We make drives and motor parts on our own lines. Builders of packaging and handling machines want a low-inertia AC servo motor from us, to drive one machine axis directly from a drive in a cabinet.

1. Rating: 2.6 kW at 4,000 rpm, 8.25 N m at stall, 20.3 N m peak. Rotor inertia at most 0.00055 kg m². No holding brake.
2. The customers' drives are of the 460 V class, three-phase, and give 13 A crest continuously and 35 A at peak. They read 1,024 sine periods a turn and a two-wire data channel, supply 9 V for feedback, and watch a normally closed overheating loop.
3. Mounting to IEC FF130: pilot 110 j6, four 10 mm holes on a 130 mm circle, M8 cap screws entered from the motor's side. Shaft end 24 j6 x 50, with an 8 mm key and an M8 thread in the tip.
4. Radial load of 640 N at the middle of the shaft end, for 20,000 hours at 4,000 rpm.
5. Space: 205 mm behind the mounting face without the cable outlets, 135 mm across the body, 110 mm above the shaft's axis with the outlets.
6. Mass at most 8.5 kg.
7. It runs in still air of 0 to 40 °C, without a fan, and is stored down to -30 °C. IP51 with the shaft level. Customers who wash down must be able to add a shaft seal for IP66 without changing other parts.
8. Existing M23 cables must fit: nine-position power and seventeen-position signal. They may leave forward, sideways or rearward.
9. A workshop must be able to change the feedback unit or an outlet without cutting or soldering a lead.
10. 6,000 motors a year. Factory cost below 320 euros, with tooling spread over three years.

**Design reasoning**

**Torque without inertia**

2.6 kW at 4,000 rpm is 6.2 N m, so stall at 8.25 N m sizes the winding and 20.3 N m sizes the iron and the joints. Torque grows with rotor diameter squared times length, inertia with diameter to the fourth. I settle on a rotor 51 mm over its magnets and 76.2 mm long. The shear in the gap is then 8.25 / (2π × 0.0255² × 0.0762) = 26 kPa, which I expect a potted stator to sustain.

The active part weighs about 1.15 kg, and ½ × 1.15 × 0.0255² gives 0.00037 kg m². Shaft ends, bearing rings and balance rings bring my estimate to 0.00044. A 60 mm rotor of equal torque would be 55 mm long, but its active part alone reaches 0.00052 and the total about 0.00059, over the limit. A 45 mm rotor needs 98 mm of length and pushes the motor just past 205 mm.

The stator has twelve teeth, each with its own coil, against eight poles. A distributed winding would have end turns crossing over each other; here the tallest coil head stands 8.9 mm off the stack. The stack is 152 laminations of 0.5 mm M400-50A, stamped in a progressive die as whole rings. Separate teeth would be easier to wind, but they add joints to the magnetic path and to the bore. So I keep the ring and leave a 3.2 mm slot opening for a winding needle.

Each coil has 168 turns, with four coils in parallel per phase. I estimate 0.85 mWb in a tooth, so 1.5 × 4 × 168 × 0.00085 × 0.96 for skew gives 0.82 N m per ampere crest, and stall needs about 10 A, for which I allow 11 A. With 120 turns it would need 14 A, more than the drive gives. At 4,000 rpm the back EMF is about 280 V between lines, which leaves room under 460 V. With the iron saturating, I expect the peak torque at about 31 A.

Twelve slots and eight poles cog every 15 degrees. Three rows of magnets, turned 5 degrees from each other, cancel the main part. The cores are sintered steel, pressed in one tool: each has three keyways 130 degrees apart, and each row uses another one on the same shaft key. The cost aim decides this, since cores with a single keyway would need two tools. The magnets are bonded on flats and held by a 0.3 mm aramid band, leaving 0.7 mm of air. At full speed one 10.5 g magnet pulls outward with only 43 N. They go on unmagnetised; the finished rotor is magnetised, then balanced by drilling two brass rings.

**Getting the heat out of a closed motor**

Without a fan, the stack must touch the housing everywhere. I shrink a 108.2 mm stack into a 108 mm bore. At 180 °C the aluminium opens by 0.40 mm, so the stack drops in with 0.2 mm to spare against a step in the bore. With the case at 125 °C the housing outgrows the steel by 0.13 mm, and the fit still grips. The price is hoop stress: on average 0.2 / 108 × 69,000 = 128 MPa at room temperature, and about 167 MPa at -30 °C if the stack is taken as rigid.

That rules out a die-cast pot. One degree of draft over 127 mm is 2.2 mm a side to bore away, into the porous middle of a casting that must then carry this stress. Iron would take it, but the housing would weigh 2.6 kg instead of just under 1 kg, and the motor about 8.9 kg. So the housing is a sawn 6082-T6 extrusion, bored and tapped. 6063-T6 costs somewhat less, but its least yield is 170 MPa, hardly above the average at -30 °C; 6082-T6 has 250 MPa. Both ends and the cover are A380 die castings. Milling them from solid would need no dies, but 18,000 sets over three years and the cost aim favour casting, with only the seats, faces and holes machined.

Aramid paper liners, moulded PPS end insulators and paper strips between phases insulate the coils. Filled epoxy, poured under vacuum, carries the heat across. At stall one phase can carry its crest current steadily, twice its mean heating, so each phase has its own 150 °C switch, all three in series.

**Fitting between the machine's screws**

The body is 118 mm square. M8 heads are 13 mm wide on a 130 mm circle, so each housing corner is cut back to 58 mm from the axis, which leaves 0.5 mm beside a head. The extrusion's tolerance comes off that, so the drawing still needs a limit for these corners. A plain washer doesn't fit there.

Eight M5 screws hold the front shield from the mounting side. Their 5 mm heads lie in 7.5 mm pockets, below the mounting face. Four of the same screws hold the rear housing.

**Shaft and bearings**

The bearing centres are 113 mm apart and the load acts 43 mm ahead of the front one. It carries 640 × 156 / 113 = 884 N, the rear one 244 N. A 6205 with 14.8 kN would last about 19,600 hours, just too short. A 6206 with 20.3 kN gives 50,000.

The 6206 locates the shaft. Its outer ring is clamped by a steel retainer, because an aluminium seat loosens as it warms. The rear 6203 floats under a 100 N wave spring, since the housing outgrows the shaft by up to 0.14 mm between the bearings; an O-ring in its seat keeps the outer ring from turning. Its hub reaches inside the ring of the connection board, which saves length.

The shaft is turned and ground 42CrMo4. Bending at the 24 mm shoulder is 640 × 25 / 1,357 = 12 MPa, or 36 with a notch factor of 3, against a fatigue strength above 300, so the standard shaft end sets its size, not strength. At peak torque the key's flank sees 1,690 N on 3 x 32 mm, or 18 MPa.

For wash-down, a seat for a 30 x 62 x 7 seal is machined in front of the bearing and left empty.

**Feedback, leads and access**

The encoder is a bought optical unit with a hollow hub, drawn onto a 10 mm stub by one M4 screw. A flat spring coupling keeps its body from turning but lets it follow end float.

Height leaves 52 mm above the connectors' pad, too little for a straight M23 outlet with its plug and cable. Angled swivelling ones stand 41 mm high. Each turns half a turn outward, and 40 degrees inward until it meets its neighbour.

A ring-shaped board joins the coils in star. Its two keyed headers reach through windows in the rear housing, and the connectors' leads plug onto them. The plugs pass the 19 mm lead holes, so no lead is cut. Earth has its own M4 screw and toothed washer.

**Order of assembly**

The stator is wound, shrunk in and potted. The front shield gets its bearing and retainer, then the finished rotor and a circlip, and this unit is guided into the bore. The rear housing follows, then connectors, earth lug, plugs, encoder and cover. Encoder service needs only the cover off.

**Check against the brief**

- Power, stall and peak torque: to be tested. The wire carries about 7 A/mm² at stall, so the temperature rise decides, and copper and iron losses must be worked out first.
- Inertia: 0.00044 kg m² estimated, against 0.00055; to be tested. There is no brake.
- Drive: about 10 A at stall and 31 A at peak by estimate, within 13 and 35; to be tested. Encoder signals and switch loop: met, with 1,024 periods, a data pair, 9 V and normally closed switches.
- Mounting and shaft end: met in size. Without washers each M8 head bears on only π/4 × (13² - 10²) = 54 mm² of die casting, so a tightening torque has to be set to suit.
- Radial load: met for fatigue, 50,000 hours against 20,000. Grease life in a hot motor is to be calculated from the bearings' temperature, then tested.
- Space: met, with 183.5 of 205 mm behind the face, 118.4 of 135 mm across the labels and 99.2 of 110 mm above the axis.
- Mass: met, 7.3 of 8.5 kg.
- Air and storage: to be tested, and storage at -30 °C is not assured yet. The average of 167 MPa at -30 °C is two thirds of the extrusion's least yield of 250 MPa, but the 4 mm corners see more, so they may still yield and lose some grip. Before release the stress in these corners must be worked out. I expect up to 116 °C round an encoder made for 120 °C. That is too close for a guess: the heat reaching it needs a calculation, and any excess a higher-rated encoder.
- IP51, and IP66 with the seal added: to be tested.
- M23 cables and their directions: met for thread, nine and seventeen positions and directions, but sideways each cable can leave only on its own side. The customers must still tell us their cables' pin assignment.
- Service without cutting or soldering: met, but a new encoder's zero has to be set again.
- 6,000 a year: not shown. The processes are tooled, but the times for winding, potting and machining have to be added up.
- Cost: not costed. Parts, labour and tooling over 18,000 motors must be summed against 320 euros before release. The extrusion, the die castings, the single core tool and the shared M5 screws serve it.

design.py (build123d, millimetres) builds the pieces and their assembly, and ends with product, the parts list, where each made piece names the folder of its shop programs. Its other words: bodies: what moves as one, the first standing still; joins: how the copies of a body hold; joints: a tree, each at 0 in the pose drawn; after: joints that move first; holds_by: the pair that keeps a setting, or hand, or load; cables: drawn only; order: each copy with the way it comes from, and how far; show: about six seconds of the product at work; stands: false if it is held, hung or bolted down; mounted: what a wall, door or bench holds; in_place: wound, tied or threaded where it sits; yearly: how many are made in a year; spec: the ratings, loads, sizes and flows of such a product; drives: what moves each axis; tools: tool points with their payload; tolerances: datums, sizes and fits that matter, by piece. Part 1 of 2:

FILE: design.py
"""Low-inertia AC servo motor, flange FF130: 2.6 kW at 4000 rpm, 8.25 N m at stall, 20.3 N m peak.

Pieces on the motor's axis are built with z along the shaft, toward its tip, and y up, toward the connectors.
"""
from functools import cache
from math import acos, cos, degrees, radians, sin, tan

from build123d import *


# Flange, IEC 60072 FF130
HALF = 59                       # half the square of flange and housing
FLANGE_T, FLANGE_R = 12.5, 9
BOLT_CIRCLE, MOUNT_HOLE = 130, 10
PILOT_D, PILOT_H = 110, 2.7
POCKET_FROM, POCKET_TO, POCKET_DEPTH = 19.5, 36.5, 7.5
POCKET_WALL = 56                # from the axis to a pocket's back wall
SCREW_OUT, SCREW_OFF = 54, 30.5  # housing screws: from the axis, and from a side's middle
DRAFT_OUT, DRAFT_IN = 1.5, 3
SEAL_D, SEAL_FACE, SEAL_DEPTH = 62, -0.5, 7.3  # seat of the optional shaft seal DIN 3760 30 x 62 x 7, behind the shaft's shoulder
SEAL_LEAD_IN = (0.4, 1.1)       # on the seal's seat and on its land: across and along
FRONT_OPENING, FRONT_HUB_D = 55, 70
WEB, RIB, RIM = 4, 3, 4         # walls of both shields
DISH_D, DISH_FLOOR, DISH_RIBS = 104.6, -7, 12  # the cored face inside the pilot
SPIGOT_L, SPIGOT_PLAY, LEAD_IN = 7, 0.04, 0.5
CORD, GROOVE_W, GROOVE_DEPTH, GROOVE_AT = 1.5, 2.1, 1.2, 2.4  # O-ring grooves

# Housing
HOUSING_L = 127
TOP_HALF, TOP_R = 37, 5.5
RIB_TOP = 36.5
VEE = (13.3, 20.7, 25.5)        # a side groove's inner edge, root and outer edge
VEE_DEPTH = 4
CHANNEL, CHANNEL_R = 82, 7      # x + y on the floor of a corner channel
STATOR_D, FRONT_REGISTER = 108, 107  # the step between them stops the stator
SEAM = -FLANGE_T - HOUSING_L

# Rear housing, from the seam
BAND, REAR_L = 5, 37.5
REAR_SIDE, REAR_DRAFT = 57.1, 0.6    # half width at the cover; what the other faces lose on the way
LEDGE, FOOT, LEDGE_END, SKIRT_END = 25.5, 23.5, 21.5, 31.5
WAIST, KNEE, HEEL = (51.3, 52.3), (35.5, 34.2), (52.3, 52.4)  # the round body between the ledges: at the band, and at the cover
REAR_VEE, REAR_VEE_HALF, REAR_VEE_DEPTH = 17.7, 3.4, 1.5
PAD, PAD_FROM, PAD_R = 58.2, -4.5, 1.5  # the connectors' pad: height, front edge, side edges
CHAMBER_D, CHAMBER_DRAFT, GROOVE_OFF, BAY_R, BAY_CORNER = 103.7, 1.2, 2.25, 4, 5
CHAMBER_FLAT, FLAT_ANGLES, FLAT_R = 50.1, (54, 126), 20  # room for the upper cover screws
BAYS = [(56.6, 0, 55.8), (109.4, -22.5, 19), (38, -56, 0)]  # the cover's O-ring follows the wall: width, from, to
CORE_PINS, CORE_PIN_L = [(52.5, -29.3, 7), (32.7, 49.8, 5.4)], 25.5  # x, y and diameter of the holes that hollow the corners
REAR_PIN, REAR_PIN_L = (33.2, 53, 3.4), 9  # the short cored holes under the cover
FLOOR = -3.5
REAR_HUB_D, REAR_HUB_END, REAR_OPENING = 49, 15, 26
WINDOWS, WINDOW_R = [((-13, 38), 21, 11), ((11.5, 30), 11, 9)], 3  # the stator's two headers reach through the web: middle, width, height
TETHER_BOSS, EARTH_BOSS = 7, 8
TETHER_SPAN, TETHER_SEAT = 68, -7.5
EARTH_AT, EARTH_SEAT, LUG_ANGLE = (-32, 29), -12.5, 60
CONNECTOR_X, CONNECTOR_Y = -159, 18
LEAD_HOLE = 19

# Cover
COVER_T, DOME_H, DOME_TOP_D, DOME_FOOT_D = 2, 4.5, 66, 74
COVER_SCREWS = [(side * x, y) for x, y in ((32.6, 45.8), (52, -27.5)) for side in (1, -1)]
COVER_PILOT_H, COVER_PLAY, COVER_GROOVE = 2.5, 0.6, 1.15
COVER_RIB_BORE, COVER_RIB_T, COVER_RIB_H = 94, 2.3, 7.5  # the ring that keeps the cover down on its O-ring between the screws

# Tapped holes: thread, pitch, depth of thread, depth of drill
HOUSING_TAP = (5, 0.8, 13, 16)
COVER_TAP = (4, 0.7, 7.5, 10)
SMALL_TAP = (3, 0.5, 5.5, 6.4)
RETAINER_TAP = (3, 0.5, 8.5, 10.5)
TIP_TAP = (8, 1.25, 19, 24)     # DIN 332 D
STUB_TAP = (4, 0.7, 13, 16)
TIP_CENTRE, STUB_CENTRE = 11, 5.5  # mouths of the 60 degree centres
DRILL_POINT = 140
CLEAR = {3: 3.4, 4: 4.5, 5: 5.5}

# Shaft end 24 x 50, IEC 60072, with a DIN 6885 B key
SHAFT_D, SHAFT_L = 24, 50
KEY_W, KEY_H, KEY_L, KEYWAY_DEPTH, RUN_OUT_R = 8, 7, 32, 4, 16
KEY_R, KEY_FIT = 0.4, 0.03      # the keyway is P9, and pinches the key's flanks

# Bearings: bore, outside, width, and the inner ring's outside
FRONT_BEARING, FRONT_BEARING_AT = (30, 62, 16, 40.3), -10   # 6206, 20.3 kN
REAR_BEARING, REAR_BEARING_AT = (17, 40, 12, 24.4), -125    # 6203
FRONT_FIT, REAR_FIT = 0.006, 0.005  # the middle of k5
SEAL_LAND_D = 29.95             # the middle of the seal's h11, so that the bearing passes without scoring it
SHAFT_CLIP = (28.6, 1.5, 1.6)   # DIN 471 groove, ring and groove width
RETAINER_D, RETAINER_T, RETAINER_CIRCLE, RETAINER_BOSS = 80, 3, 70, 8
RETAINER_PINCH, COUNTERSINK = 0.2, 6.9  # the outer ring stands proud of its hub, so that the retainer clamps it
RETAINER_AT = FRONT_BEARING_AT - FRONT_BEARING[2]
FRONT_HUB_END = RETAINER_AT + RETAINER_PINCH
CREEP_RING_AT = REAR_BEARING_AT - REAR_BEARING[2] / 2  # an O-ring centres the floating outer ring in its hot seat and keeps it from turning
SPRING_ROOM, SPRING_PRESS = 2, 0.2

# Stator: 12 teeth
TEETH, SHEETS, SHEET_T = 12, 152, 0.5
STACK_L, STACK_MID = SHEETS * SHEET_T, -77
STACK_FRONT, STACK_REAR = STACK_MID + STACK_L / 2, STACK_MID - STACK_L / 2
BORE_D, SHRINK_FIT = 53, 0.2    # the housing outgrows the stack by 0.13 at 125 C, and still grips it
WELD_D, WELD_DEPTH, WELD_ANGLES = 4, 0.8, (60, 120, 240, 300)  # grooves behind four teeth that sink the stack's weld seams
TOOTH_W, SHOE_AT, YOKE_AT = 7.5, 29, 48.5
SLOT_GAP, TIP_AT, SLOT_R = 3.2, 27.8, 0.75
PEG_D, PEG_L, PEG_AT, PEG_PLAY = 2.2, 3, 51, 0.4
LINER_T, SEPARATOR_W, SEPARATOR_OVER = 0.25, 22, 6  # aramid paper in each slot, and between its two phases from the bore outward
SLEEVE_T, SLEEVE_L, SLEEVE_PLAY, SLEEVE_DRAFT = 1, 6, 0.1, 0.55  # the insulators' sleeves lap into the liners
MOUTH_SIDE, MOUTH_DRAFT = [(2.1, 24.5), (2.1, 32)], 3  # the winding needle's way into a sleeve
CAP_T, CAP_D, CAP_H, CROWN_R = 2.5, 105, 12, 2
CAP_BORE, CHEEK_T, CHEEK_W, CHEEK_H = 54, 1.8, 9, 4  # the inner cheeks
POST_T, POST_W, POST_H, STANDOFF = 3.4, 20, 9.5, 2.6  # the outer cheeks, which carry the terminal pins and the board
TERMINAL_D, TERMINAL_L, TERMINAL_SUNK, TERMINAL_FIT = 1.2, 10, 4.5, 0.01  # the shank only just grips the brittle post, and the barbs hold the pin
COIL_FROM, COIL_TO, COIL_GAP = 30.6, 47, 1
TURNS, WIRE_D, WRAPS, LEAD_AT, LEAD_SPAN, PHASE_LEAD_D = 168, 0.56, 3, 49.2, 8, 2.4
POT_FRONT, POT_REAR, POT_RECESS = 11, 16.2, 8.9  # the resin's height over the stack: in front, over the board, and behind the retainer
SWITCH, SWITCH_AT, SWITCH_ANGLES = (6.5, 8, 2.8), 37.5, (30, 0, 330)  # one on a coil of each phase
SWITCH_SLEEVE_T, SWITCH_SLEEVE_L = 0.5, 9.5
SWITCH_PIN_D, SWITCH_PIN_AT, SWITCH_PIN_SPAN, SWITCH_LEAD_D = 0.6, 31.2, 3, 1.2
BOARD_BORE, BOARD_T, PAD_PLAY = 56, 2, 0.4
POWER_HEADER, POWER_HEADER_AT = (3, 5.08, 1.4, 17, 8), (-13, 38)  # poles, pitch, pin, width, height
SWITCH_HEADER, SWITCH_HEADER_AT = (2, 3, 0.6, 8, 5.6), (11.5, 29.5)
HEADER_L, HEADER_WALL, PLUG_IN, PLUG_OUT, PLUG_PLAY, LATCH = 18, 0.9, 9, 5, 0.1, 0.5
BOARD_AT = STACK_REAR - CAP_H

# Rotor: 8 poles in three skewed rows
POLES, ROWS, ROW_L, SKEW = 8, 3, 25.4, 5
ROTOR_D, FACET_AT, CORE_D = 51, 21.5, 47.6
MAGNET_W, MAGNET_PLAY, BAND_T = 15.5, 0.2, 0.3
SEAT_D, SEAT_FIT = 28, 0.03
ROTOR_KEY, ROTOR_KEY_L, ROTOR_KEY_SUNK, ROTOR_RUN_OUT_R = 5, 56, 3, 11  # DIN 6885 B, in line with the output key
CORE_KEYWAY_W, CORE_KEYWAY_DEPTH = 5.05, 2.3
CORE_TURN = 3 * 360 / POLES - SKEW  # a core's three keyways lie this far apart, and each row takes another one
RING_D, RING_T, RING_EDGE = 46, 3, 0.3
COLLAR_D, REAR_COLLAR_D, NECK_D = 36, 22, 14
ROTOR_FRONT, ROTOR_REAR = STACK_MID + ROWS * ROW_L / 2, STACK_MID - ROWS * ROW_L / 2

# Encoder
STUB_D, STUB_AT, STUB_L, STUB_PLAY = 10, -147, 14, 0.02
ENCODER_D, ENCODER_AT, ENCODER_L = 50, -149, 19
HUB_D, HUB_L, ENCODER_SCREW_SPAN, ENCODER_PAD_D = 16, 18.5, 42, 5.6
ENCODER_BOARD_T, SOCKET, SOCKET_AT = 1.2, (14, 6, 4.6), 17
TETHER_T, TETHER_BORE, TETHER_PAD = 0.5, 23, 3.3
LEAF_W, LEAF_SLIT, LEAF_REACH = 1.5, 1.2, (26, 19.5)  # the tether's leaves: to the encoder, to the housing
TETHER_AT = SEAM + TETHER_SEAT - TETHER_T

# Connectors, M23 x 1, from the middle of the base
BASE_W, BASE_T, BASE_H, BASE_SCREW_SPAN = 28, 3.3, 9.4, 22.6
NECK, NECK_H = 26, 12.3
ELBOW_D, ELBOW_H, ELBOW_NOSE, SPINE_BACK, SPINE_TOP, SPINE_W = 27, 26.5, 22.7, 15.3, 41, 8
MITRE_SEAM, SIDE_POCKET, SPINE_R = (0.6, 0.7), (6, 7, 0.7), 1.2  # the seam of the elbow's lid: width, depth; the pocket in each flank: length, height, depth
BARREL_D, BARREL_END, THREAD_DEPTH = 23, 41.5, 0.5
BARREL_BORE, BARREL_TAIL, ELBOW_BORE = 20.4, 12, 19
INSERT_FACE, PIN_TAIL, PIN_TIP = 29, 10.5, 39
BASE_RING = 21                  # bore of the O-ring
POWER_PINS = [(5.6 * cos(radians(a)), 5.6 * sin(radians(a))) for a in (246, 294, 342, 198)]  # A to D
SPARE_PINS = [(6 * cos(radians(a)), 6 * sin(radians(a))) for a in (30, 60, 90, 120, 150)]  # E to L
FEEDBACK_PINS = [(r * cos(radians(360 * k / n)), r * sin(radians(360 * k / n))) for r, n in ((6.6, 11), (3.3, 5), (0, 1)) for k in range(n)]

# Labels
LABEL, LABEL_X, LABEL_R, LABEL_T = (37.5, 20.5), -117, 3.5, 0.2
NAMEPLATE, NAMEPLATE_X = (76, 24), -76

FRONT_SCREWS = [(sx * x, sy * y) for x, y in ((SCREW_OUT, SCREW_OFF), (SCREW_OFF, SCREW_OUT)) for sx in (1, -1) for sy in (1, -1)]
REAR_SCREWS = [(sx * x, y) for x, y in ((SCREW_OUT, SCREW_OFF), (SCREW_OFF, -SCREW_OUT)) for sx in (1, -1)]
TETHER_BOSSES = [(side * TETHER_SPAN / 2, 0) for side in (1, -1)]
ENCODER_SCREWS = [(0, side * ENCODER_SCREW_SPAN / 2) for side in (1, -1)]
BASE_SCREWS = [(sx * BASE_SCREW_SPAN / 2, sy * BASE_SCREW_SPAN / 2) for sx in (1, -1) for sy in (1, -1)]
PAD_SCREWS = [(side * CONNECTOR_Y + x, CONNECTOR_X - SEAM + z) for side in (1, -1) for x, z in BASE_SCREWS]
TOOTH_ANGLES = [90 + 360 * k / TEETH for k in range(TEETH)]
RETAINER_SCREWS = [(RETAINER_CIRCLE / 2 * cos(radians(a)), RETAINER_CIRCLE / 2 * sin(radians(a))) for a in range(0, 360, 60)]
PEG_ANGLES = TOOTH_ANGLES[::4]
SPRING_SEAT = REAR_BEARING_AT - REAR_BEARING[2] - SPRING_ROOM - SEAM
UP, DOWN = (Align.CENTER, Align.CENTER, Align.MIN), (Align.CENTER, Align.CENTER, Align.MAX)


def polar(r, angle, across=0):
    """The point r out along a ray, and across to its left."""
    a = radians(angle)
    return r * cos(a) - across * sin(a), r * sin(a) + across * cos(a)


def corners(points):
    """For each corner (x, y, radius) of a closed outline: where its arc starts, passes and ends."""
    out = []
    for before, here, after in zip([points[-1], *points], points, [*points[1:], points[0]]):
        p, radius = Vector(*here[:2]), here[2] if len(here) > 2 else 0
        u, v = (Vector(*before[:2]) - p).normalized(), (Vector(*after[:2]) - p).normalized()
        half = acos(max(-1, min(1, u.dot(v)))) / 2
        out.append((p + u * (radius / tan(half)), p + (u + v).normalized() * (radius / sin(half) - radius), p + v * (radius / tan(half))) if radius else (p,))
    return out


def outline(points):
    """A face from corners (x, y) or (x, y, radius)."""
    arcs, edges = corners(points), []
    for arc, following in zip(arcs, [*arcs[1:], arcs[0]]):
        if len(arc) == 3:
            edges.append(Edge.make_three_point_arc(*arc))
        edges.append(Edge.make_line(arc[-1], following[0]))
    face = Face(Wire(edges))
    return face if face.normal_at().Z > 0 else -face


def turned(points, mode=Mode.ADD):
    """Revolves corners (r, z) or (r, z, radius) about z."""
    return revolve(Plane.XZ * outline(points), Axis.Z, mode=mode)


def both_sides(points):
    """An outline from its half at +x."""
    return [*points, *[(-p[0], *p[1:]) for p in reversed(points)]]


def ring(outer, inner, z0, z1, mode=Mode.ADD):
    return turned([(inner / 2, z0), (outer / 2, z0), (outer / 2, z1), (inner / 2, z1)], mode)


def tapped(planes, size):
    """Blind tapped holes, down from each plane's origin."""
    d, pitch, thread, drill = size
    core = (d - pitch) / 2
    point = core / tan(radians(DRILL_POINT / 2))
    hole = Solid.revolve(Plane.XZ * outline([(0, 0), (d / 2, 0), (d / 2, -thread), (core, -thread), (core, -drill), (0, -drill - point)]), 360, Axis.Z)
    add([plane.location * hole for plane in planes], mode=Mode.SUBTRACT)


def facing(points, z, way):
    return [Plane((x, y, z), z_dir=(0, 0, way)) for x, y in points]


def spigot(bore, z, way):
    """A shield's spigot from its seat at z, with the O-ring's groove and a lead-in."""
    r = (bore - SPIGOT_PLAY) / 2
    root = bore / 2 - GROOVE_DEPTH
    steps = [(r, 0), (r, GROOVE_AT), (root, GROOVE_AT), (root, GROOVE_AT + GROOVE_W), (r, GROOVE_AT + GROOVE_W), (r, SPIGOT_L - LEAD_IN), (r - LEAD_IN, SPIGOT_L)]
    return [(radius, z + way * along) for radius, along in steps]


def lean(depth, angle):
    return depth * tan(radians(angle))


# ---------------------------------------------------------------- housings

def screw_pocket():
    """One of the flange's eight pockets, open to the side at +x."""
    slant = radians(30)
    back = [(POCKET_WALL - y * sin(slant)) / cos(slant) for y in (POCKET_FROM, POCKET_TO)]
    return [(HALF + 2, POCKET_FROM), (HALF + 2, POCKET_TO), (back[1], POCKET_TO, 2.5), (back[0], POCKET_FROM, 2.5)]


def flange_plate(stock=0):
    """The square flange with its pockets; stock lies on both faces."""
    with BuildSketch(Plane.XY.offset(-FLANGE_T - stock)) as square:
        RectangleRounded(2 * (HALF + lean(stock, DRAFT_OUT)), 2 * (HALF + lean(stock, DRAFT_OUT)), FLANGE_R + lean(stock, DRAFT_OUT))
    with BuildPart() as plate:
        extrude(square.sketch, FLANGE_T + 2 * stock, taper=DRAFT_OUT)
        pocket = extrude(Plane.XY.offset(-POCKET_DEPTH) * outline(screw_pocket()), POCKET_DEPTH + 1, taper=-DRAFT_IN, mode=Mode.PRIVATE)
        with PolarLocations(0, 4):
            add([pocket, pocket.mirror(Plane.XZ)], mode=Mode.SUBTRACT)
    return plate.part


def front_hollows():
    """The front shield's cored rooms: a ribbed dish inside the pilot, and a ring round the hub and its bosses"""
    dish, seal, top = DISH_D / 2, SEAL_D / 2 + RIB, PILOT_H + 1
    rim, hub, end = FRONT_REGISTER / 2 - RIM, FRONT_HUB_D / 2, FRONT_HUB_END - 2
    with BuildPart() as front:
        turned([(dish, top), (dish - 0.5, DISH_FLOOR, 1.2), (seal + 0.3, DISH_FLOOR, 1.2), (seal - 0.05, SEAL_FACE, 0.5), (0, SEAL_FACE), (0, top)])
        with BuildSketch(Plane.XZ.offset(-dish - 2)) as rib:
            add(outline([(-RIB / 2 - 0.2, DISH_FLOOR - 1), (RIB / 2 + 0.2, DISH_FLOOR - 1), (RIB / 2 - 0.3, SEAL_FACE - 1, 1), (-RIB / 2 + 0.3, SEAL_FACE - 1, 1)]))
        blade = extrude(rib.sketch, dish + 4 - seal, mode=Mode.PRIVATE)
        with PolarLocations(0, DISH_RIBS):
            add(blade, mode=Mode.SUBTRACT)
    with BuildPart() as back:
        turned([(rim + 0.8, end), (rim - 0.1, DISH_FLOOR - WEB, 1.2), (hub + 0.3, DISH_FLOOR - WEB, 1.2), (hub - 0.5, end)])
        with Locations(*[(x, y, end) for x, y in RETAINER_SCREWS]):
            Cone(RETAINER_BOSS / 2, RETAINER_BOSS / 2 + lean(DISH_FLOOR - end, DRAFT_IN), DISH_FLOOR - end, align=UP, mode=Mode.SUBTRACT)
    return [front.part, back.part]


def front_bore():
    """Seal seat, opening and bearing seat, from the front"""
    seal, seat, floor = SEAL_D / 2, FRONT_BEARING[1] / 2, SEAL_FACE - SEAL_DEPTH
    return [(seal + SEAL_LEAD_IN[0], SEAL_FACE), (seal, SEAL_FACE - SEAL_LEAD_IN[1]), (seal, floor), (FRONT_OPENING / 2, floor), (FRONT_OPENING / 2, FRONT_BEARING_AT),
            (seat, FRONT_BEARING_AT), (seat, FRONT_HUB_END + LEAD_IN), (seat + LEAD_IN, FRONT_HUB_END)]


@cache
def make_front_shield():
    plate, hollows = flange_plate(), front_hollows()
    with BuildPart() as shield:
        add(plate)
        turned([(0, 0), (PILOT_D / 2, 0), (PILOT_D / 2, PILOT_H - LEAD_IN), (PILOT_D / 2 - LEAD_IN, PILOT_H), (0, PILOT_H)])
        turned([(0, -FLANGE_T), *spigot(FRONT_REGISTER, -FLANGE_T, -1), (RETAINER_D / 2 + 2, -FLANGE_T - SPIGOT_L), (RETAINER_D / 2 + 2, FRONT_HUB_END), (0, FRONT_HUB_END)])
        add(hollows, mode=Mode.SUBTRACT)
        turned([(0, SEAL_FACE), *front_bore(), (0, FRONT_HUB_END)], Mode.SUBTRACT)
        with PolarLocations(BOLT_CIRCLE / 2, 4, 45):
            Hole(MOUNT_HOLE / 2)
        with Locations(*FRONT_SCREWS):
            Hole(CLEAR[5] / 2)
        tapped(facing(RETAINER_SCREWS, FRONT_HUB_END, -1), RETAINER_TAP)
    return shield.part


def make_bearing_retainer():
    """Lies on the front bearing's outer ring at z = 0"""
    with BuildPart() as plate:
        ring(RETAINER_D, FRONT_OPENING, 0, RETAINER_T)
        with Locations(*[(x, y, RETAINER_T) for x, y in RETAINER_SCREWS]):
            CounterSinkHole(CLEAR[3] / 2, COUNTERSINK / 2, counter_sink_angle=90)
    return plate.part


def channel(half, top_r, inset=0):
    """A corner channel, from the side's rib to the top face."""
    rib, top, floor = RIB_TOP - inset, TOP_HALF - inset, CHANNEL - 1.4 * inset
    return [(half, rib, 1), (floor - rib, rib, CHANNEL_R), (top, floor - top, CHANNEL_R), (top, half, top_r)]


def from_quarter(points):
    return both_sides([*[(p[0], -p[1], *p[2:]) for p in reversed(points)], *points])


def housing_section():
    return from_quarter([(HALF, VEE[0], 1), (HALF - VEE_DEPTH, VEE[1], 1), (HALF, VEE[2], 1), *channel(HALF, TOP_R)])


def housing_bore():
    step, front, rear = STACK_FRONT + FLANGE_T, FRONT_REGISTER / 2, STATOR_D / 2
    return [(front + LEAD_IN, 0), (front, -2 * LEAD_IN), (front, step), (rear, step), (rear, 2 * LEAD_IN - HOUSING_L), (rear + LEAD_IN, -HOUSING_L)]


@cache
def make_housing():
    with BuildPart() as housing:
        extrude(outline(housing_section()), -HOUSING_L)
        turned([(0, 0), *housing_bore(), (0, -HOUSING_L)], Mode.SUBTRACT)
        tapped(facing(FRONT_SCREWS, 0, 1) + facing(REAR_SCREWS, -HOUSING_L, -1), HOUSING_TAP)
    return housing.part


def shallow_vee(side, depth):
    half = REAR_VEE_HALF * depth / REAR_VEE_DEPTH
    return [(side, REAR_VEE - half), (side - depth, REAR_VEE), (side, REAR_VEE + half)]


def rear_section(t, grooves=True):
    """The rear housing behind its band: t is 0 at the band and 1 at the cover."""
    def mix(a, b):
        return a + (b - a) * t
    side, loss = mix(HALF, REAR_SIDE), mix(0, REAR_DRAFT)
    ledge, skirt, top, floor = mix(LEDGE, LEDGE_END), mix(RIB_TOP, SKIRT_END), TOP_HALF - loss, CHANNEL - 1.4 * loss
    foot, waist = mix(FOOT, LEDGE_END), mix(*WAIST)
    knee = (floor - mix(*KNEE), mix(*KNEE))
    vee = shallow_vee(side, mix(REAR_VEE_DEPTH, 0.1)) if grooves else []
    return both_sides([
        (foot, loss - HALF, 2.5), (foot, -mix(*HEEL), 2), (knee[1], -knee[0], 18), (floor - skirt, -skirt, 4), (side, -skirt, mix(1, 3)),
        *[(x, -y) for x, y in reversed(vee)], *vee,
        (side, ledge, 1.5), (waist, ledge, 2), (*knee, 30), (top, floor - top, 2), (top, HALF - loss, PAD_R)])


def band_section(vee, inset):
    below = [(x, -y, *r) for x, y, *r in reversed([*vee, *channel(HALF - inset, TOP_R, inset)])]
    return both_sides([*below, *vee, *channel(HALF - inset, PAD_R, inset)])


def rear_body(stock=0):
    """The rear housing's outside: a band that carries on the extrusion, and a tapering body; stock lies on both ends."""
    inset = lean(BAND, DRAFT_OUT)
    seat = band_section([(HALF - inset, VEE[0]), (HALF - inset - VEE_DEPTH, VEE[1]), (HALF - inset, VEE[2])], inset)
    parting = band_section(shallow_vee(HALF, REAR_VEE_DEPTH), 0)
    seat = [(*(u + (u - v) * stock / BAND for u, v in zip(p[:2], q[:2])), *p[2:]) for p, q in zip(seat, parting)]
    with BuildPart() as body:
        loft([Plane.XY.offset(stock) * outline(seat), Plane.XY.offset(-BAND) * outline(parting)], ruled=True)
        loft([Plane.XY.offset(-BAND) * outline(rear_section(0)), Plane.XY.offset(-REAR_L - stock) * outline(rear_section(1 + stock / (REAR_L - BAND)))], ruled=True)
    return body.part


def chamber_round(grow):
    """The round of the encoder's chamber, with two flats, or a line beside it"""
    with BuildSketch() as inside:
        Circle(CHAMBER_D / 2 - FLAT_R)
        with Locations(*[Pos(*polar(CHAMBER_FLAT - FLAT_R, a)) * Rot(0, 0, a) for a in FLAT_ANGLES]):
            Rectangle(FLAT_R, CHAMBER_D / 2, align=(Align.MIN, Align.CENTER), mode=Mode.SUBTRACT)
        offset(amount=FLAT_R + grow)
    return inside.face()


@cache
def seal_line(grow=0):
    """The face inside the middle of the cover's O-ring, or inside a line beside it"""
    middle = chamber_round(GROOVE_OFF + BAY_R)
    with BuildSketch() as inside:
        add(middle)
        for width, low, high in BAYS:
            with Locations((0, (low + high) / 2)):
                RectangleRounded(width + 2 * BAY_R, high - low + 2 * BAY_R, BAY_CORNER + BAY_R)
        offset(amount=grow - BAY_R)
    return inside.face()


def encoder_chamber(stock=0):
    """The cored room for encoder and leads, less the bosses of connectors, tether and earth screw"""
    floor, mouth = (seal_line(-GROOVE_OFF + lean(depth, CHAMBER_DRAFT)) for depth in (-REAR_L - FLOOR, 1))
    with BuildPart() as room:
        loft([Plane.XY.offset(FLOOR) * floor, Plane.XY.offset(-REAR_L - 1) * mouth], ruled=True)
        with Locations(*[(side * (CONNECTOR_Y - BASE_SCREW_SPAN / 2), PAD - 4.6, FLOOR) for side in (1, -1)]):
            Cone(3, 3.7, REAR_L + FLOOR - COVER_PILOT_H - 0.5, align=DOWN, mode=Mode.SUBTRACT)
        for spots, seat, d in ((TETHER_BOSSES, TETHER_SEAT, TETHER_BOSS), ([EARTH_AT], EARTH_SEAT, EARTH_BOSS)):
            height = FLOOR - seat + stock
            with Locations(*[(x, y, FLOOR) for x, y in spots]):
                Cone(d / 2 - lean(stock, DRAFT_OUT), d / 2 + lean(height - stock, DRAFT_OUT), height, align=DOWN, mode=Mode.SUBTRACT)
    return room.part


def rear_hollow():
    """The cored room between the rear bearing's hub and the spigot, less its ribs"""
    rim, hub, floor, end = STATOR_D / 2 - RIM, REAR_HUB_D / 2, FLOOR + WEB, REAR_HUB_END + 2
    with BuildPart() as room:
        turned([(rim + 0.6, end), (rim - 0.3, floor, 1.5), (hub + 0.4, floor, 1.5), (hub - 0.2, end)])
        with BuildSketch(Plane.XZ.offset(-rim - 2)) as rib:
            add(outline([(-RIB / 2 - 0.2, floor - 1), (RIB / 2 + 0.2, floor - 1), (RIB / 2 - 0.2, SPIGOT_L - 1.5, 1), (-RIB / 2 + 0.2, SPIGOT_L - 1.5, 1)]))
        blade = extrude(rib.sketch, rim + 4 - hub, mode=Mode.PRIVATE)
        with PolarLocations(0, 8):
            add(blade, mode=Mode.SUBTRACT)
    return room.part


def header_windows():
    with BuildSketch(Plane.XY.offset(FLOOR - 0.5)) as windows:
        for middle, width, height in WINDOWS:
            with Locations(middle):
                RectangleRounded(width, height, WINDOW_R)
    return [Solid.extrude_taper(window, (0, 0, WEB + 1), -DRAFT_IN) for window in windows.sketch.faces()]


def lead_holes(over=2):
    """The tapering holes from the pad into the chamber"""
    depth = 18
    return [Solid.make_cone(LEAD_HOLE / 2 + lean(over, 2), LEAD_HOLE / 2 - lean(depth, 2), depth + over, Plane((side * CONNECTOR_Y, PAD + over, CONNECTOR_X - SEAM), z_dir=(0, -1, 0))) for side in (1, -1)]


def core_pins():
    return [Solid.make_cone(d / 2, d / 2 - lean(CORE_PIN_L + 1, 2.5), CORE_PIN_L + 1, Plane((side * x, y, 1), z_dir=(0, 0, -1))) for x, y, d in CORE_PINS for side in (1, -1)]


def rear_pins():
    x, y, d = REAR_PIN
    return [Solid.make_cone(d / 2, d / 2 - lean(REAR_PIN_L + 1, 2.5), REAR_PIN_L + 1, Plane((side * x, y, -REAR_L - 1))) for side in (1, -1)]


def rear_bore():
    seat = REAR_BEARING[1] / 2
    return [(seat + LEAD_IN, REAR_HUB_END), (seat, REAR_HUB_END - LEAD_IN), (seat, SPRING_SEAT), (REAR_OPENING / 2, SPRING_SEAT), (REAR_OPENING / 2, FLOOR)]


CREEP_GROOVE = [CREEP_RING_AT - SEAM + side * GROOVE_W / 2 for side in (-1, 1)]


@cache
def make_rear_housing():
    body, chamber, hollow, windows = rear_body(), encoder_chamber(), rear_hollow(), header_windows()
    groove = seal_line(GROOVE_W / 2) - seal_line(-GROOVE_W / 2)
    with BuildPart() as housing:
        add(body)
        turned([(0, 0), *spigot(STATOR_D, 0, 1), (REAR_HUB_D / 2 + 2, SPIGOT_L), (REAR_HUB_D / 2 + 2, REAR_HUB_END), (0, REAR_HUB_END)])
        add([chamber, hollow], mode=Mode.SUBTRACT)
        add([*windows, *lead_holes(), *core_pins(), *rear_pins()], mode=Mode.SUBTRACT)
        turned([(0, REAR_HUB_END), *rear_bore(), (0, FLOOR)], Mode.SUBTRACT)
        ring(REAR_BEARING[1] + 2 * GROOVE_DEPTH, REAR_OPENING, *CREEP_GROOVE, Mode.SUBTRACT)
        with Locations((0, PAD, PAD_FROM)):
            Box(2 * HALF, 2, REAR_L, align=(Align.CENTER, Align.MIN, Align.MAX), mode=Mode.SUBTRACT)
        extrude(Plane.XY.offset(-REAR_L) * groove, COVER_GROOVE, dir=(0, 0, 1), mode=Mode.SUBTRACT)
        with Locations(*REAR_SCREWS):
            Hole(CLEAR[5] / 2, BAND)
        tapped(facing(COVER_SCREWS, -REAR_L, -1) + facing([EARTH_AT], EARTH_SEAT, -1), COVER_TAP)
        tapped(facing(TETHER_BOSSES, TETHER_SEAT, -1) + [Plane((x, PAD, z), z_dir=(0, 1, 0)) for x, z in PAD_SCREWS], SMALL_TAP)
    return housing.part


def cover_outline():
    return [(p[0], min(p[1], PAD), *p[2:]) for p in rear_section(1, grooves=False)]


def cover_blank(stock=0):
    """The cover before it is drilled; stock lies on its sealing land."""
    top, foot, crown = DOME_TOP_D / 2, DOME_FOOT_D / 2, -COVER_T - DOME_H
    pilot, inner = chamber_round(-COVER_PLAY / 2), COVER_RIB_BORE / 2
    with BuildPart() as cover:
        extrude(Plane.XY.offset(stock) * outline(cover_outline()), -COVER_T - stock)
        fillet(cover.edges().group_by(Axis.Z)[0], 0.8)
        turned([(0, 0), (foot + 4, 0), (foot + 4, -COVER_T), (foot, -COVER_T, 3), (top, crown, 6), (0, crown)])
        extrude(pilot, COVER_PILOT_H)
        chamfer(cover.edges().group_by(Axis.Z)[-1], LEAD_IN)
        turned([(0, 0), (inner + COVER_RIB_T, 0), (inner + COVER_RIB_T - 0.25, COVER_RIB_H, 0.5), (0, COVER_RIB_H)])
        turned([(0, COVER_RIB_H), (inner + 0.3, COVER_RIB_H), (inner, 0, 0.8), (foot - 0.9, 0, 5), (top - 0.9, -DOME_H, 4), (0, -DOME_H)], Mode.SUBTRACT)
    return cover.part


@cache
def make_cover():
    blank = cover_blank()
    with BuildPart() as cover:
        add(blank)
        with Locations(*COVER_SCREWS):
            Hole(CLEAR[4] / 2)
    return cover.part


def label(size):
    with BuildPart() as film:
        with BuildSketch():
            RectangleRounded(*size, LABEL_R)
        extrude(amount=LABEL_T)
    return film.part


def make_warning_label():
    return label(LABEL)


def make_nameplate():
    return label(NAMEPLATE)


# ---------------------------------------------------------------- stator

def slot_wall():
    """A slot about +y, from one tooth's tip round to the next."""
    pitch = 180 / TEETH
    right = [(SLOT_GAP / 2, TIP_AT, 0.3), (*polar(SHOE_AT, 90 - pitch, TOOTH_W / 2), SLOT_R), (*polar(YOKE_AT, 90 - pitch, TOOTH_W / 2), SLOT_R)]
    return [*right, (0, YOKE_AT / cos(radians(pitch)), SLOT_R), *[(-x, y, r) for x, y, r in reversed(right)]]


def slot_outline():
    mouth = BORE_D / 2 - 1.5
    return [(SLOT_GAP / 2, mouth, 0.3), *slot_wall(), (-SLOT_GAP / 2, mouth, 0.3)]


WELD_GROOVES = [polar(STATOR_D / 2 - WELD_DEPTH + WELD_D / 2, a) for a in WELD_ANGLES]


@cache
def make_stator_lamination():
    with BuildPart() as sheet:
        with BuildSketch():
            Circle((STATOR_D + SHRINK_FIT) / 2)
            Circle(BORE_D / 2, mode=Mode.SUBTRACT)
            with PolarLocations(0, TEETH, 180 / TEETH):
                add(outline(slot_outline()), mode=Mode.SUBTRACT)
            with Locations(*[polar(PEG_AT, a) for a in PEG_ANGLES]):
                Circle((PEG_D + PEG_PLAY) / 2, mode=Mode.SUBTRACT)
            with Locations(*WELD_GROOVES):
                Circle(WELD_D / 2, mode=Mode.SUBTRACT)
        extrude(amount=SHEET_T)
    return sheet.part


def inside_slot(gap, radius):
    """The corners of a slot, from shoe to shoe, with its walls moved in by gap."""
    wall = [Vector(*p[:2]) for p in slot_wall()]
    normals = [Vector(0, 0, 1).cross(b - a).normalized() for a, b in zip(wall, wall[1:])]
    moved = [p + (a + b) * (gap / (1 + a.dot(b))) for p, a, b in zip(wall, [normals[0], *normals], [*normals, normals[-1]])]
    return [(p.X, p.Y, radius) for p in moved]


def liner_section():
    """Against a slot's wall, from tip to tip."""
    outer, inner = ([side[0][:2], *side[1:-1], side[-1][:2]] for side in (inside_slot(gap, SLOT_R - gap) for gap in (0, LINER_T)))
    return outline([*outer, *reversed(inner)])


@cache
def make_slot_liner():
    """One fold of paper over the stack's whole length, in the slot along +y."""
    with BuildPart() as liner:
        extrude(liner_section(), STACK_L / 2, both=True)
    return liner.part


SEPARATOR = (STACK_L + 2 * SEPARATOR_OVER, SEPARATOR_W)


@cache
def make_phase_separator():
    with BuildPart() as strip:
        with BuildSketch():
            RectangleRounded(*SEPARATOR, LABEL_R)
        extrude(amount=LINER_T)
    return strip.part


def sleeve(gap, radius, top):
    """A slot's room, tapering from z = top down to the sleeve's end."""
    tip, *wall, other_tip = inside_slot(gap - lean(top, SLEEVE_DRAFT), radius)
    return Solid.extrude_taper(Pos(0, 0, top) * outline([tip[:2], *wall, other_tip[:2]]), (0, 0, -top - SLEEVE_L), SLEEVE_DRAFT)


def coil_room():
    """What is open in a sleeve and in the plate over it, with a mouth for the winding needle."""
    mouth = Solid.extrude_taper(Pos(0, 0, CAP_T) * outline(both_sides(MOUTH_SIDE)), (0, 0, -CAP_T - SLEEVE_L), MOUTH_DRAFT)
    return sleeve(LINER_T + SLEEVE_PLAY + SLEEVE_T, 0.6, CAP_T) + mouth


BOBBIN_W = TOOTH_W + 2 * (LINER_T + SLEEVE_PLAY + SLEEVE_T + lean(SLEEVE_L, SLEEVE_DRAFT))
COIL_PADS = [[polar(LEAD_AT, a, side * LEAD_SPAN / 2) for side in (1, -1)] for a in TOOTH_ANGLES]
TERMINALS = [spot for pair in COIL_PADS for spot in pair]


def crown():
    """What rounds the two edges of the tooth along +y, over which the wire is drawn."""
    with BuildSketch(Plane.XZ.offset(-COIL_TO - 0.1)) as edges:
        with Locations((0, CAP_T - CROWN_R)):
            Rectangle(BOBBIN_W + 1, CROWN_R + 1, align=(Align.CENTER, Align.MIN))
        RectangleRounded(BOBBIN_W, 2 * CAP_T, CROWN_R, mode=Mode.SUBTRACT)
    return Solid.extrude(edges.sketch.face(), (0, COIL_FROM - COIL_TO - 0.15, 0))


@cache
def make_end_insulator():
    """Lies on the stack's face at z = 0, with a sleeve in each slot, and a crown between two cheeks on each tooth."""
    solid, room, rounding = sleeve(LINER_T + SLEEVE_PLAY, 1.4, 0), coil_room(), crown()
    with BuildPart() as cap:
        turned([(CAP_BORE / 2, 0), (CAP_D / 2, 0), (CAP_D / 2 - 0.05, CAP_T), (CAP_BORE / 2 + 0.05, CAP_T)])
        with PolarLocations(0, TEETH, 180 / TEETH):
            add(solid)
            add(room, mode=Mode.SUBTRACT)
        with PolarLocations(0, TEETH):
            add(rounding, mode=Mode.SUBTRACT)
        for r, size, foot, height in ((COIL_FROM - CHEEK_T / 2 - 0.1, (CHEEK_T, CHEEK_W), CAP_T, CHEEK_H), (LEAD_AT, (POST_T, POST_W), CAP_T, POST_H - CAP_T),
                                      (LEAD_AT, (STANDOFF, STANDOFF), POST_H, CAP_H - POST_H)):
            with BuildSketch(Plane.XY.offset(foot)):
                with PolarLocations(r, TEETH):
                    Rectangle(*size)
            extrude(amount=height, taper=DRAFT_OUT)
        with Locations(*[(x, y, POST_H) for x, y in TERMINALS]):
            Cylinder((TERMINAL_D - TERMINAL_FIT) / 2, TERMINAL_SUNK, align=DOWN, mode=Mode.SUBTRACT)
        with Locations(*[polar(PEG_AT, a) for a in PEG_ANGLES]):
            Cone(PEG_D / 2 - 0.15, PEG_D / 2, PEG_L, align=DOWN)
    return cap.part


@cache
def make_terminal_pin():
    """Its barbs are left off"""
    with BuildPart() as pin:
        Cylinder(TERMINAL_D / 2, TERMINAL_L, align=UP)
        chamfer(pin.edges().group_by(Axis.Z)[-1], TERMINAL_D / 4)
    return pin.part


def coil_build(r):
    """How thick the winding lies on its tooth at r."""
    return r * tan(radians(180 / TEETH)) - COIL_GAP - BOBBIN_W / 2


def coil_head(r):
    """The rear face of a coil at r, from the stack's middle."""
    return -STACK_L / 2 - CAP_T - coil_build(r)


@cache
def make_coil():
    """The turns on the tooth along +y, with each end wrapped round its terminal pin; drawn as one solid"""
    width, length, post, wrap = BOBBIN_W, STACK_L + 2 * CAP_T, -STACK_L / 2 - POST_H - 0.2, WRAPS * WIRE_D
    with BuildPart() as coil:
        for r in (COIL_FROM, COIL_TO):
            with BuildSketch(Plane.XZ.offset(-r)):
                RectangleRounded(width + 2 * coil_build(r), length + 2 * coil_build(r), coil_build(r) + CROWN_R)
        loft(ruled=True)
        with BuildSketch(Plane.XZ):
            RectangleRounded(width, length, CROWN_R)
        extrude(amount=-LEAD_AT, mode=Mode.SUBTRACT)
        for x in (LEAD_SPAN / 2, -LEAD_SPAN / 2):
            start, end = Vector(x, COIL_TO - 2, coil_head(COIL_TO - 2) + 1), Vector(x, LEAD_AT - TERMINAL_D / 2, post - 0.7 * wrap)
            add(Solid.make_cylinder(WIRE_D / 2, (end - start).length, Plane(start, z_dir=end - start)))
            with Locations((x, LEAD_AT, post)):
                Cylinder(TERMINAL_D / 2 + WIRE_D, wrap, align=DOWN)
                Cylinder(TERMINAL_D / 2, wrap, align=DOWN, mode=Mode.SUBTRACT)
    return coil.part


ON_COIL = Pos(0, SWITCH_AT, coil_head(SWITCH_AT)) * Rot(-180 / TEETH, 0, 0)  # the slope of a rear coil head; same origin as the coil
TAIL_L = BOARD_T + 1


@cache
def make_switch_sleeve():
    """Reinforced insulation between the winding and a thermal switch."""
    with BuildPart() as tube:
        with Locations(ON_COIL):
            Box(SWITCH[0] + 2 * SWITCH_SLEEVE_T, SWITCH_SLEEVE_L, SWITCH[2] + 2 * SWITCH_SLEEVE_T, align=DOWN)
        with Locations(ON_COIL * Pos(0, 0, -SWITCH_SLEEVE_T)):
            Box(SWITCH[0], SWITCH_SLEEVE_L, SWITCH[2], align=DOWN, mode=Mode.SUBTRACT)
    return tube.part


@cache
def make_thermal_switch():
    """Lies in its sleeve; its two leads are bent up into the board."""
    with BuildPart() as switch:
        with Locations(ON_COIL * Pos(0, 0, -SWITCH_SLEEVE_T)):
            Box(*SWITCH, align=DOWN)
        for x in (SWITCH_PIN_SPAN / 2, -SWITCH_PIN_SPAN / 2):
            root = (ON_COIL * Pos(x, 0, -SWITCH_SLEEVE_T - 0.6 * SWITCH[2])).position
            knee = root + Vector(0, -1, tan(radians(180 / TEETH))) * (root.Y - SWITCH_PIN_AT)
            add(Solid.make_cylinder(0.4 * SWITCH_PIN_D, (knee - root).length, Plane(root, z_dir=knee - root)))
            with Locations(knee + Vector(0, 0, SWITCH_PIN_D)):
                Cylinder(SWITCH_PIN_D / 2, knee.Z + SWITCH_PIN_D + STACK_L / 2 + CAP_H + TAIL_L, align=DOWN)
    return switch.part


def poles(header, middle=(0, 0)):
    count, pitch = header[:2]
    return [(middle[0] + pitch * (k - (count - 1) / 2), middle[1]) for k in range(count)]


PHASE_PADS, LOOP_PADS = poles(POWER_HEADER, POWER_HEADER_AT), poles(SWITCH_HEADER, SWITCH_HEADER_AT)
SWITCH_PADS = [[polar(SWITCH_PIN_AT, a, side * SWITCH_PIN_SPAN / 2) for side in (1, -1)] for a in SWITCH_ANGLES]


def flipped(point):
    """A point of the motor's section on a piece that faces the rear."""
    return -point[0], point[1]


@cache
def make_connection_board():
    with BuildPart() as board:
        with BuildSketch():
            Circle(CAP_D / 2)
            Circle(BOARD_BORE / 2, mode=Mode.SUBTRACT)
            for spots, d in ((TERMINALS, TERMINAL_D), (PHASE_PADS, POWER_HEADER[2]), (LOOP_PADS, SWITCH_HEADER[2]), (sum(SWITCH_PADS, []), SWITCH_PIN_D)):
                with Locations(*map(flipped, spots)):
                    Circle((d + PAD_PLAY) / 2, mode=Mode.SUBTRACT)
        extrude(amount=BOARD_T)
    return board.part


CATCH_AT, KEY_RIB = HEADER_L - 2, 1.2


@cache
def make_header(size):
    """Stands on the board at z = 0: a shroud with a keyway and a catch for the plug's latch; its contacts are left out"""
    pin, width, height = size[2:]
    with BuildPart() as header:
        Box(width, height, HEADER_L, align=UP)
        with Locations((0, 0, HEADER_L)):
            Box(width - 2 * HEADER_WALL, height - 2 * HEADER_WALL, PLUG_IN, align=DOWN, mode=Mode.SUBTRACT)
        chamfer(header.edges().group_by(Axis.Z)[-1], 0.3)
        with Locations((width / 5, -height / 2, HEADER_L)):
            Box(KEY_RIB + PLUG_PLAY, 3 * HEADER_WALL, PLUG_IN, align=DOWN, mode=Mode.SUBTRACT)
        extrude(Plane.YZ * outline([(height / 2, CATCH_AT), (height / 2 + LATCH + PLUG_PLAY, CATCH_AT), (height / 2, HEADER_L - 0.4)]), 1.5, both=True)
        with Locations(*poles(size)):
            Cylinder(pin / 2, TAIL_L, align=DOWN)
    return header.part


def make_plug(size):
    """Same origin as its header."""
    width, height = (v - 2 * HEADER_WALL - PLUG_PLAY for v in size[3:])
    top, barb, arm = HEADER_L + PLUG_OUT, size[4] / 2 + PLUG_PLAY, size[4] / 2 + LATCH + 2 * PLUG_PLAY
    latch = [(0, top), (0, top - 1), (arm, top - 1), (arm, CATCH_AT - 0.05), (barb, CATCH_AT - 0.05), (arm, CATCH_AT - 1.5), (arm + 0.8, CATCH_AT - 1.5), (arm + 0.8, top)]
    with BuildPart() as plug:
        with Locations((0, 0, top)):
            Box(width, height, PLUG_IN + PLUG_OUT, align=DOWN)
        chamfer(plug.edges().group_by(Axis.Z)[0], 0.3)
        with Locations((size[3] / 5, -height / 2, top)):
            Box(KEY_RIB, 2 * HEADER_WALL, PLUG_IN + PLUG_OUT - 1, align=DOWN)
        extrude(Plane.YZ * outline(latch), 1.5, both=True)
    return plug.part


# Places in the stator, about the stack's middle
REARWARD = Rot(0, 180, 0)
CAP_PLACES = [Pos(0, 0, STACK_L / 2), Pos(0, 0, -STACK_L / 2) * REARWARD]
COIL_PLACES = [Rot(0, 0, a - 90) for a in TOOTH_ANGLES]
SLOT_PLACES = [place * Rot(0, 0, 180 / TEETH) for place in COIL_PLACES]
SEPARATOR_PLACES = [place * Pos(LINER_T / 2, (BORE_D + SEPARATOR_W) / 2, 0) * Rot(0, -90, 0) for place in SLOT_PLACES]
SWITCH_PLACES = [Rot(0, 0, a - 90) for a in SWITCH_ANGLES]
TERMINAL_PLACES = [Pos(x, y, TERMINAL_SUNK - POST_H - STACK_L / 2) * REARWARD for x, y in TERMINALS]
BOARD_PLACE = Pos(0, 0, BOARD_AT - STACK_MID) * REARWARD
POWER_HEADER_PLACE, SWITCH_HEADER_PLACE = (BOARD_PLACE * Pos(*flipped(spot), BOARD_T) for spot in (POWER_HEADER_AT, SWITCH_HEADER_AT))


def make_potting():
    """The resin in the slots, round both coil heads and over the board, about the stack's middle."""
    bore, half, recess = BORE_D / 2 + 0.1, STACK_L / 2, RETAINER_D / 2 + 1.5
    bedded = [(CAP_PLACES, make_end_insulator()), (COIL_PLACES, make_coil()), (SEPARATOR_PLACES, make_phase_separator()), (TERMINAL_PLACES, make_terminal_pin()),
              (SWITCH_PLACES, make_switch_sleeve()), (SWITCH_PLACES, make_thermal_switch()), ([BOARD_PLACE], make_connection_board()),
              ([POWER_HEADER_PLACE], make_header(POWER_HEADER)), ([SWITCH_HEADER_PLACE], make_header(SWITCH_HEADER))]
    with BuildPart() as resin:
        with BuildSketch():
            with PolarLocations(0, TEETH, 180 / TEETH):
                add(outline(slot_outline()) - liner_section())
            Circle(bore, mode=Mode.SUBTRACT)
        extrude(amount=half, both=True)
        turned([(bore, half), (FRONT_REGISTER / 2, half), (FRONT_REGISTER / 2, half + POT_FRONT), (recess + 1, half + POT_FRONT), (recess, half + POT_RECESS), (bore, half + POT_RECESS)])
        ring(STATOR_D, 2 * bore, -half, -half - POT_REAR)
        for places, piece in bedded:
            add([place * piece for place in places], mode=Mode.SUBTRACT)
    return resin.part

# ---------------------------------------------------------------- rotor

def shaft_steps():
    """Diameter, front end and rear end of each step, from the tip."""
    ends = [(SHAFT_D, 0), (SEAL_LAND_D, CLIP_GROOVE_AT + SHAFT_CLIP[2] / 2), (FRONT_BEARING[0] + FRONT_FIT, RETAINER_AT), (COLLAR_D, ROTOR_FRONT + RING_T),
            (SEAT_D + SEAT_FIT, ROTOR_REAR - RING_T - 1), (REAR_COLLAR_D, REAR_BEARING_AT), (REAR_BEARING[0] + REAR_FIT, REAR_BEARING_AT - REAR_BEARING[2] - 1),
            (NECK_D, STUB_AT), (STUB_D - STUB_PLAY, STUB_AT - STUB_L)]
    return [(d, front, rear) for (d, rear), front in zip(ends, [SHAFT_L, *[z for _, z in ends]])]


def shaft_profile(stock=(0,) * 9):
    """Radius and z from the tip up to the collar, and from there to the rear end; each step but the front bearing's seat has a lead-in, and each may keep stock."""
    steps, front_half, rear_half = list(zip(shaft_steps(), stock)), [], []
    for ((d, front, rear), more), (across, along) in zip(steps, [(LEAD_IN, LEAD_IN), SEAL_LEAD_IN, (0, 0), (LEAD_IN, LEAD_IN)]):
        lead_in = [(d / 2 - across, front), (d / 2 + more, front - along * (1 + more / across))] if across else [(d / 2 + more, front)]
        front_half += [*lead_in, (d / 2 + more, rear)]
    for (d, front, rear), more in steps[3:]:
        rear_half += [(d / 2 + more, front), (d / 2 + more, rear + LEAD_IN + more), (d / 2 - LEAD_IN, rear)]
    return front_half[:-1], rear_half[1:]


CLIP_GROOVE_AT = FRONT_BEARING_AT
KEYWAY_FLOOR, KEYWAY_END = SHAFT_D / 2 - KEYWAY_DEPTH, SHAFT_L - KEY_L + 1
ROTOR_KEY_FLOOR = SEAT_D / 2 - ROTOR_KEY_SUNK


@cache
def make_shaft():
    (front_half, rear_half), tail = shaft_profile(), STUB_AT - STUB_L
    with BuildPart() as shaft:
        turned([(0, SHAFT_L - TIP_CENTRE / 2 / tan(radians(30))), (TIP_CENTRE / 2, SHAFT_L), *front_half, *rear_half,
                (STUB_CENTRE / 2, tail), (0, tail + STUB_CENTRE / 2 / tan(radians(30)))])
        ring(COLLAR_D, SHAFT_CLIP[0], CLIP_GROOVE_AT, CLIP_GROOVE_AT + SHAFT_CLIP[2], Mode.SUBTRACT)
        with BuildSketch(Plane.YZ):
            with Locations((KEYWAY_FLOOR + RUN_OUT_R, KEYWAY_END + KEY_L / 2)):
                SlotCenterToCenter(KEY_L, 2 * RUN_OUT_R, rotation=90)
        extrude(amount=(KEY_W - KEY_FIT) / 2, both=True, mode=Mode.SUBTRACT)
        with BuildSketch(Plane.YZ):
            with Locations((ROTOR_KEY_FLOOR + ROTOR_RUN_OUT_R, STACK_MID)):
                SlotCenterToCenter(ROTOR_KEY_L, 2 * ROTOR_RUN_OUT_R, rotation=90)
        extrude(amount=ROTOR_KEY / 2, both=True, mode=Mode.SUBTRACT)
        tapped(facing([(0, 0)], SHAFT_L, 1), TIP_TAP)
        tapped(facing([(0, 0)], tail, -1), STUB_TAP)
    return shaft.part


def make_key():
    with BuildPart() as key:
        with BuildSketch():
            RectangleRounded(KEY_W, KEY_H, KEY_R)
        extrude(amount=KEY_L)
    return key.part


def make_rotor_key():
    with BuildPart() as key:
        with BuildSketch():
            RectangleRounded(ROTOR_KEY, ROTOR_KEY, KEY_R)
        extrude(amount=ROTOR_KEY_L / 2, both=True)
    return key.part


def core_section():
    """Eight flats for the magnets, with a rib between each two."""
    with BuildSketch() as section:
        Circle(CORE_D / 2)
        with PolarLocations(FACET_AT + 3, POLES):
            RectangleRounded(6, MAGNET_W + MAGNET_PLAY, 0.3, mode=Mode.SUBTRACT)
    return section.sketch


def core_bore(stock=0):
    """The bore with its three keyways; stock lies on the bore."""
    with BuildSketch() as bore:
        Circle(SEAT_D / 2 - stock)
        with PolarLocations(SEAT_D / 2, ROWS, 90 - CORE_TURN, ROWS * CORE_TURN):
            RectangleRounded(2 * CORE_KEYWAY_DEPTH, CORE_KEYWAY_W, 0.3)
    return bore.sketch


def core_blank(stock=0):
    """The stock on the bore leaves a flat at the foot of each lead-in."""
    section, bore, r = core_section(), core_bore(stock), SEAT_D / 2
    with BuildPart() as core:
        extrude(section - bore, ROW_L)
        for z, way in ((0, 1), (ROW_L, -1)):
            turned([(0, z), (r + LEAD_IN, z), (r, z + way * LEAD_IN), (0, z + way * LEAD_IN)], Mode.SUBTRACT)
    return core.part


def make_rotor_core():
    return core_blank()


def make_magnet():
    with BuildPart() as magnet:
        with BuildSketch():
            with Locations((FACET_AT + 3, 0)):
                RectangleRounded(6, MAGNET_W, 0.4)
            Circle(ROTOR_D / 2, mode=Mode.INTERSECT)
        extrude(amount=ROW_L - MAGNET_PLAY)
    return magnet.part


def make_rotor_band():
    with BuildPart() as band:
        ring(ROTOR_D + 2 * BAND_T, ROTOR_D, 0, ROWS * ROW_L)
    return band.part


def make_balance_ring():
    with BuildPart() as disc:
        ring(RING_D, SEAT_D, 0, RING_T)
        chamfer(disc.edges().filter_by(GeomType.CIRCLE), RING_EDGE)
    return disc.part


# ---------------------------------------------------------------- encoder

def leaf(out, reach):
    """A leaf along x, out from the axis, with its screw's pad in the middle: the corners of its outer edge and of the slit behind it, each from +x to -x."""
    pad, near, far, flare = TETHER_PAD, out - LEAF_W / 2, out + LEAF_W / 2, TETHER_PAD - LEAF_W / 2
    edge = [(2 + flare, far, 2), (2, out + pad, 2)]
    back = [(2, out - pad, 2), (2 + flare, near, 2), (reach, near, 0.55), (reach, near - LEAF_SLIT, 0.55), (2.5 + flare, near - LEAF_SLIT, 2), (2.5, out - pad - LEAF_SLIT, 2)]
    return both_sides(edge), both_sides(back)


def tether_outlines():
    """The tether's rim, and its four slits."""
    (top, top_slit), (side, side_slit) = leaf(ENCODER_SCREW_SPAN / 2, LEAF_REACH[0]), leaf(TETHER_SPAN / 2, LEAF_REACH[1])
    corner = ((TETHER_SPAN + LEAF_W) / 2, (ENCODER_SCREW_SPAN + LEAF_W) / 2, 1)
    half = [*[(y, -x, r) for x, y, r in side], corner, *top, (-corner[0], *corner[1:])]
    slits = [[(way * x, way * y, r) for x, y, r in slit] for slit in (top_slit, [(y, x, r) for x, y, r in side_slit]) for way in (1, -1)]
    return [*half, *[(-x, -y, r) for x, y, r in half]], slits


@cache
def make_tether():
    """A flat cross coupling: one pair of leaves ties the middle plate to the encoder, the other to the housing. They carry torque along their length, and bend for runout and end float."""
    rim, slits = tether_outlines()
    with BuildPart() as tether:
        with BuildSketch():
            add(outline(rim))
            add([outline(slit) for slit in slits], mode=Mode.SUBTRACT)
            Circle(TETHER_BORE / 2, mode=Mode.SUBTRACT)
            with Locations(*TETHER_BOSSES, *ENCODER_SCREWS):
                Circle(CLEAR[3] / 2, mode=Mode.SUBTRACT)
        extrude(amount=TETHER_T)
    return tether.part


ENCODER_PAD_H = TETHER_AT - ENCODER_AT   # the room in which the leaves bend


def make_encoder_body():
    r, bore = ENCODER_D / 2, HUB_D / 2 + 0.05
    with BuildPart() as body:
        turned([(bore, 0), (r - 1, 0), (r, -1), (r, -ENCODER_L), (r - 2.5, -ENCODER_L), (r - 2.5, -11), (bore, -11)])
        with Locations(*[(x, y, ENCODER_PAD_H) for x, y in ENCODER_SCREWS]):
            Cylinder(ENCODER_PAD_D / 2, ENCODER_PAD_H + 1, align=DOWN)
            Hole(1.5, 9.5)
    return body.part


DISC_AT = -16


def make_encoder_hub():
    r, bore = HUB_D / 2, STUB_D / 2
    with BuildPart() as hub:
        turned([(bore + 0.3, 0), (r + 2, 0), (r + 2, -1.9), (r, -1.9), (r, -13.1), (r + 4, -13.1), (r + 4, DISC_AT), (r - 1, DISC_AT), (r - 1, -HUB_L),
                (CLEAR[4] / 2, -HUB_L), (CLEAR[4] / 2, -STUB_L - 0.5), (bore, -STUB_L - 0.5), (bore, -0.3)])
    return hub.part


def make_code_disc():
    with BuildPart() as disc:
        ring(ENCODER_D - 9, HUB_D - 2, -1, 0)
    return disc.part


def make_encoder_board():
    """Faces the cover, with the scanning head under it and a keyed socket at its top edge."""
    with BuildPart() as board:
        ring(ENCODER_D, HUB_D, 0, ENCODER_BOARD_T)
        for x, y, w, h in ((0, -16, 9, 9), (-15, -5, 5, 8), (15, -5, 5, 8), (-14, 9, 4, 4), (14, 9, 4, 4)):
            with Locations((x, y, ENCODER_BOARD_T)):
                Box(w, h, 1.4, align=UP)
        with Locations((0, -16, 0)):
            Box(7, 6, 2, align=DOWN)
        with Locations((0, SOCKET_AT, ENCODER_BOARD_T)):
            Box(*SOCKET, align=UP)
        with Locations((0, SOCKET_AT + 1, ENCODER_BOARD_T + 0.7)):
            Box(SOCKET[0] - 1.4, SOCKET[1], SOCKET[2] - 1.4, align=UP, mode=Mode.SUBTRACT)
        with Locations((2.5, SOCKET_AT + 1, ENCODER_BOARD_T + 2)):
            Box(2, SOCKET[1], SOCKET[2], align=UP, mode=Mode.SUBTRACT)
    return board.part


PLUG_L, PLUG_TIGHT = 8, 0.04


def make_encoder_plug():
    with BuildPart() as plug:
        Box(SOCKET[0] - 1.4 + PLUG_TIGHT, PLUG_L, SOCKET[2] - 1.4, align=(Align.CENTER, Align.MIN, Align.MIN))
        with Locations((2.5, 0, 0)):
            Box(1.8, PLUG_L, SOCKET[2] - 0.7, align=(Align.CENTER, Align.MIN, Align.MIN))
    return plug.part


# ---------------------------------------------------------------- connectors: z up, the mouth toward +x

MOUTH = Plane((0, 0, ELBOW_H), x_dir=(0, 1, 0), z_dir=(1, 0, 0))
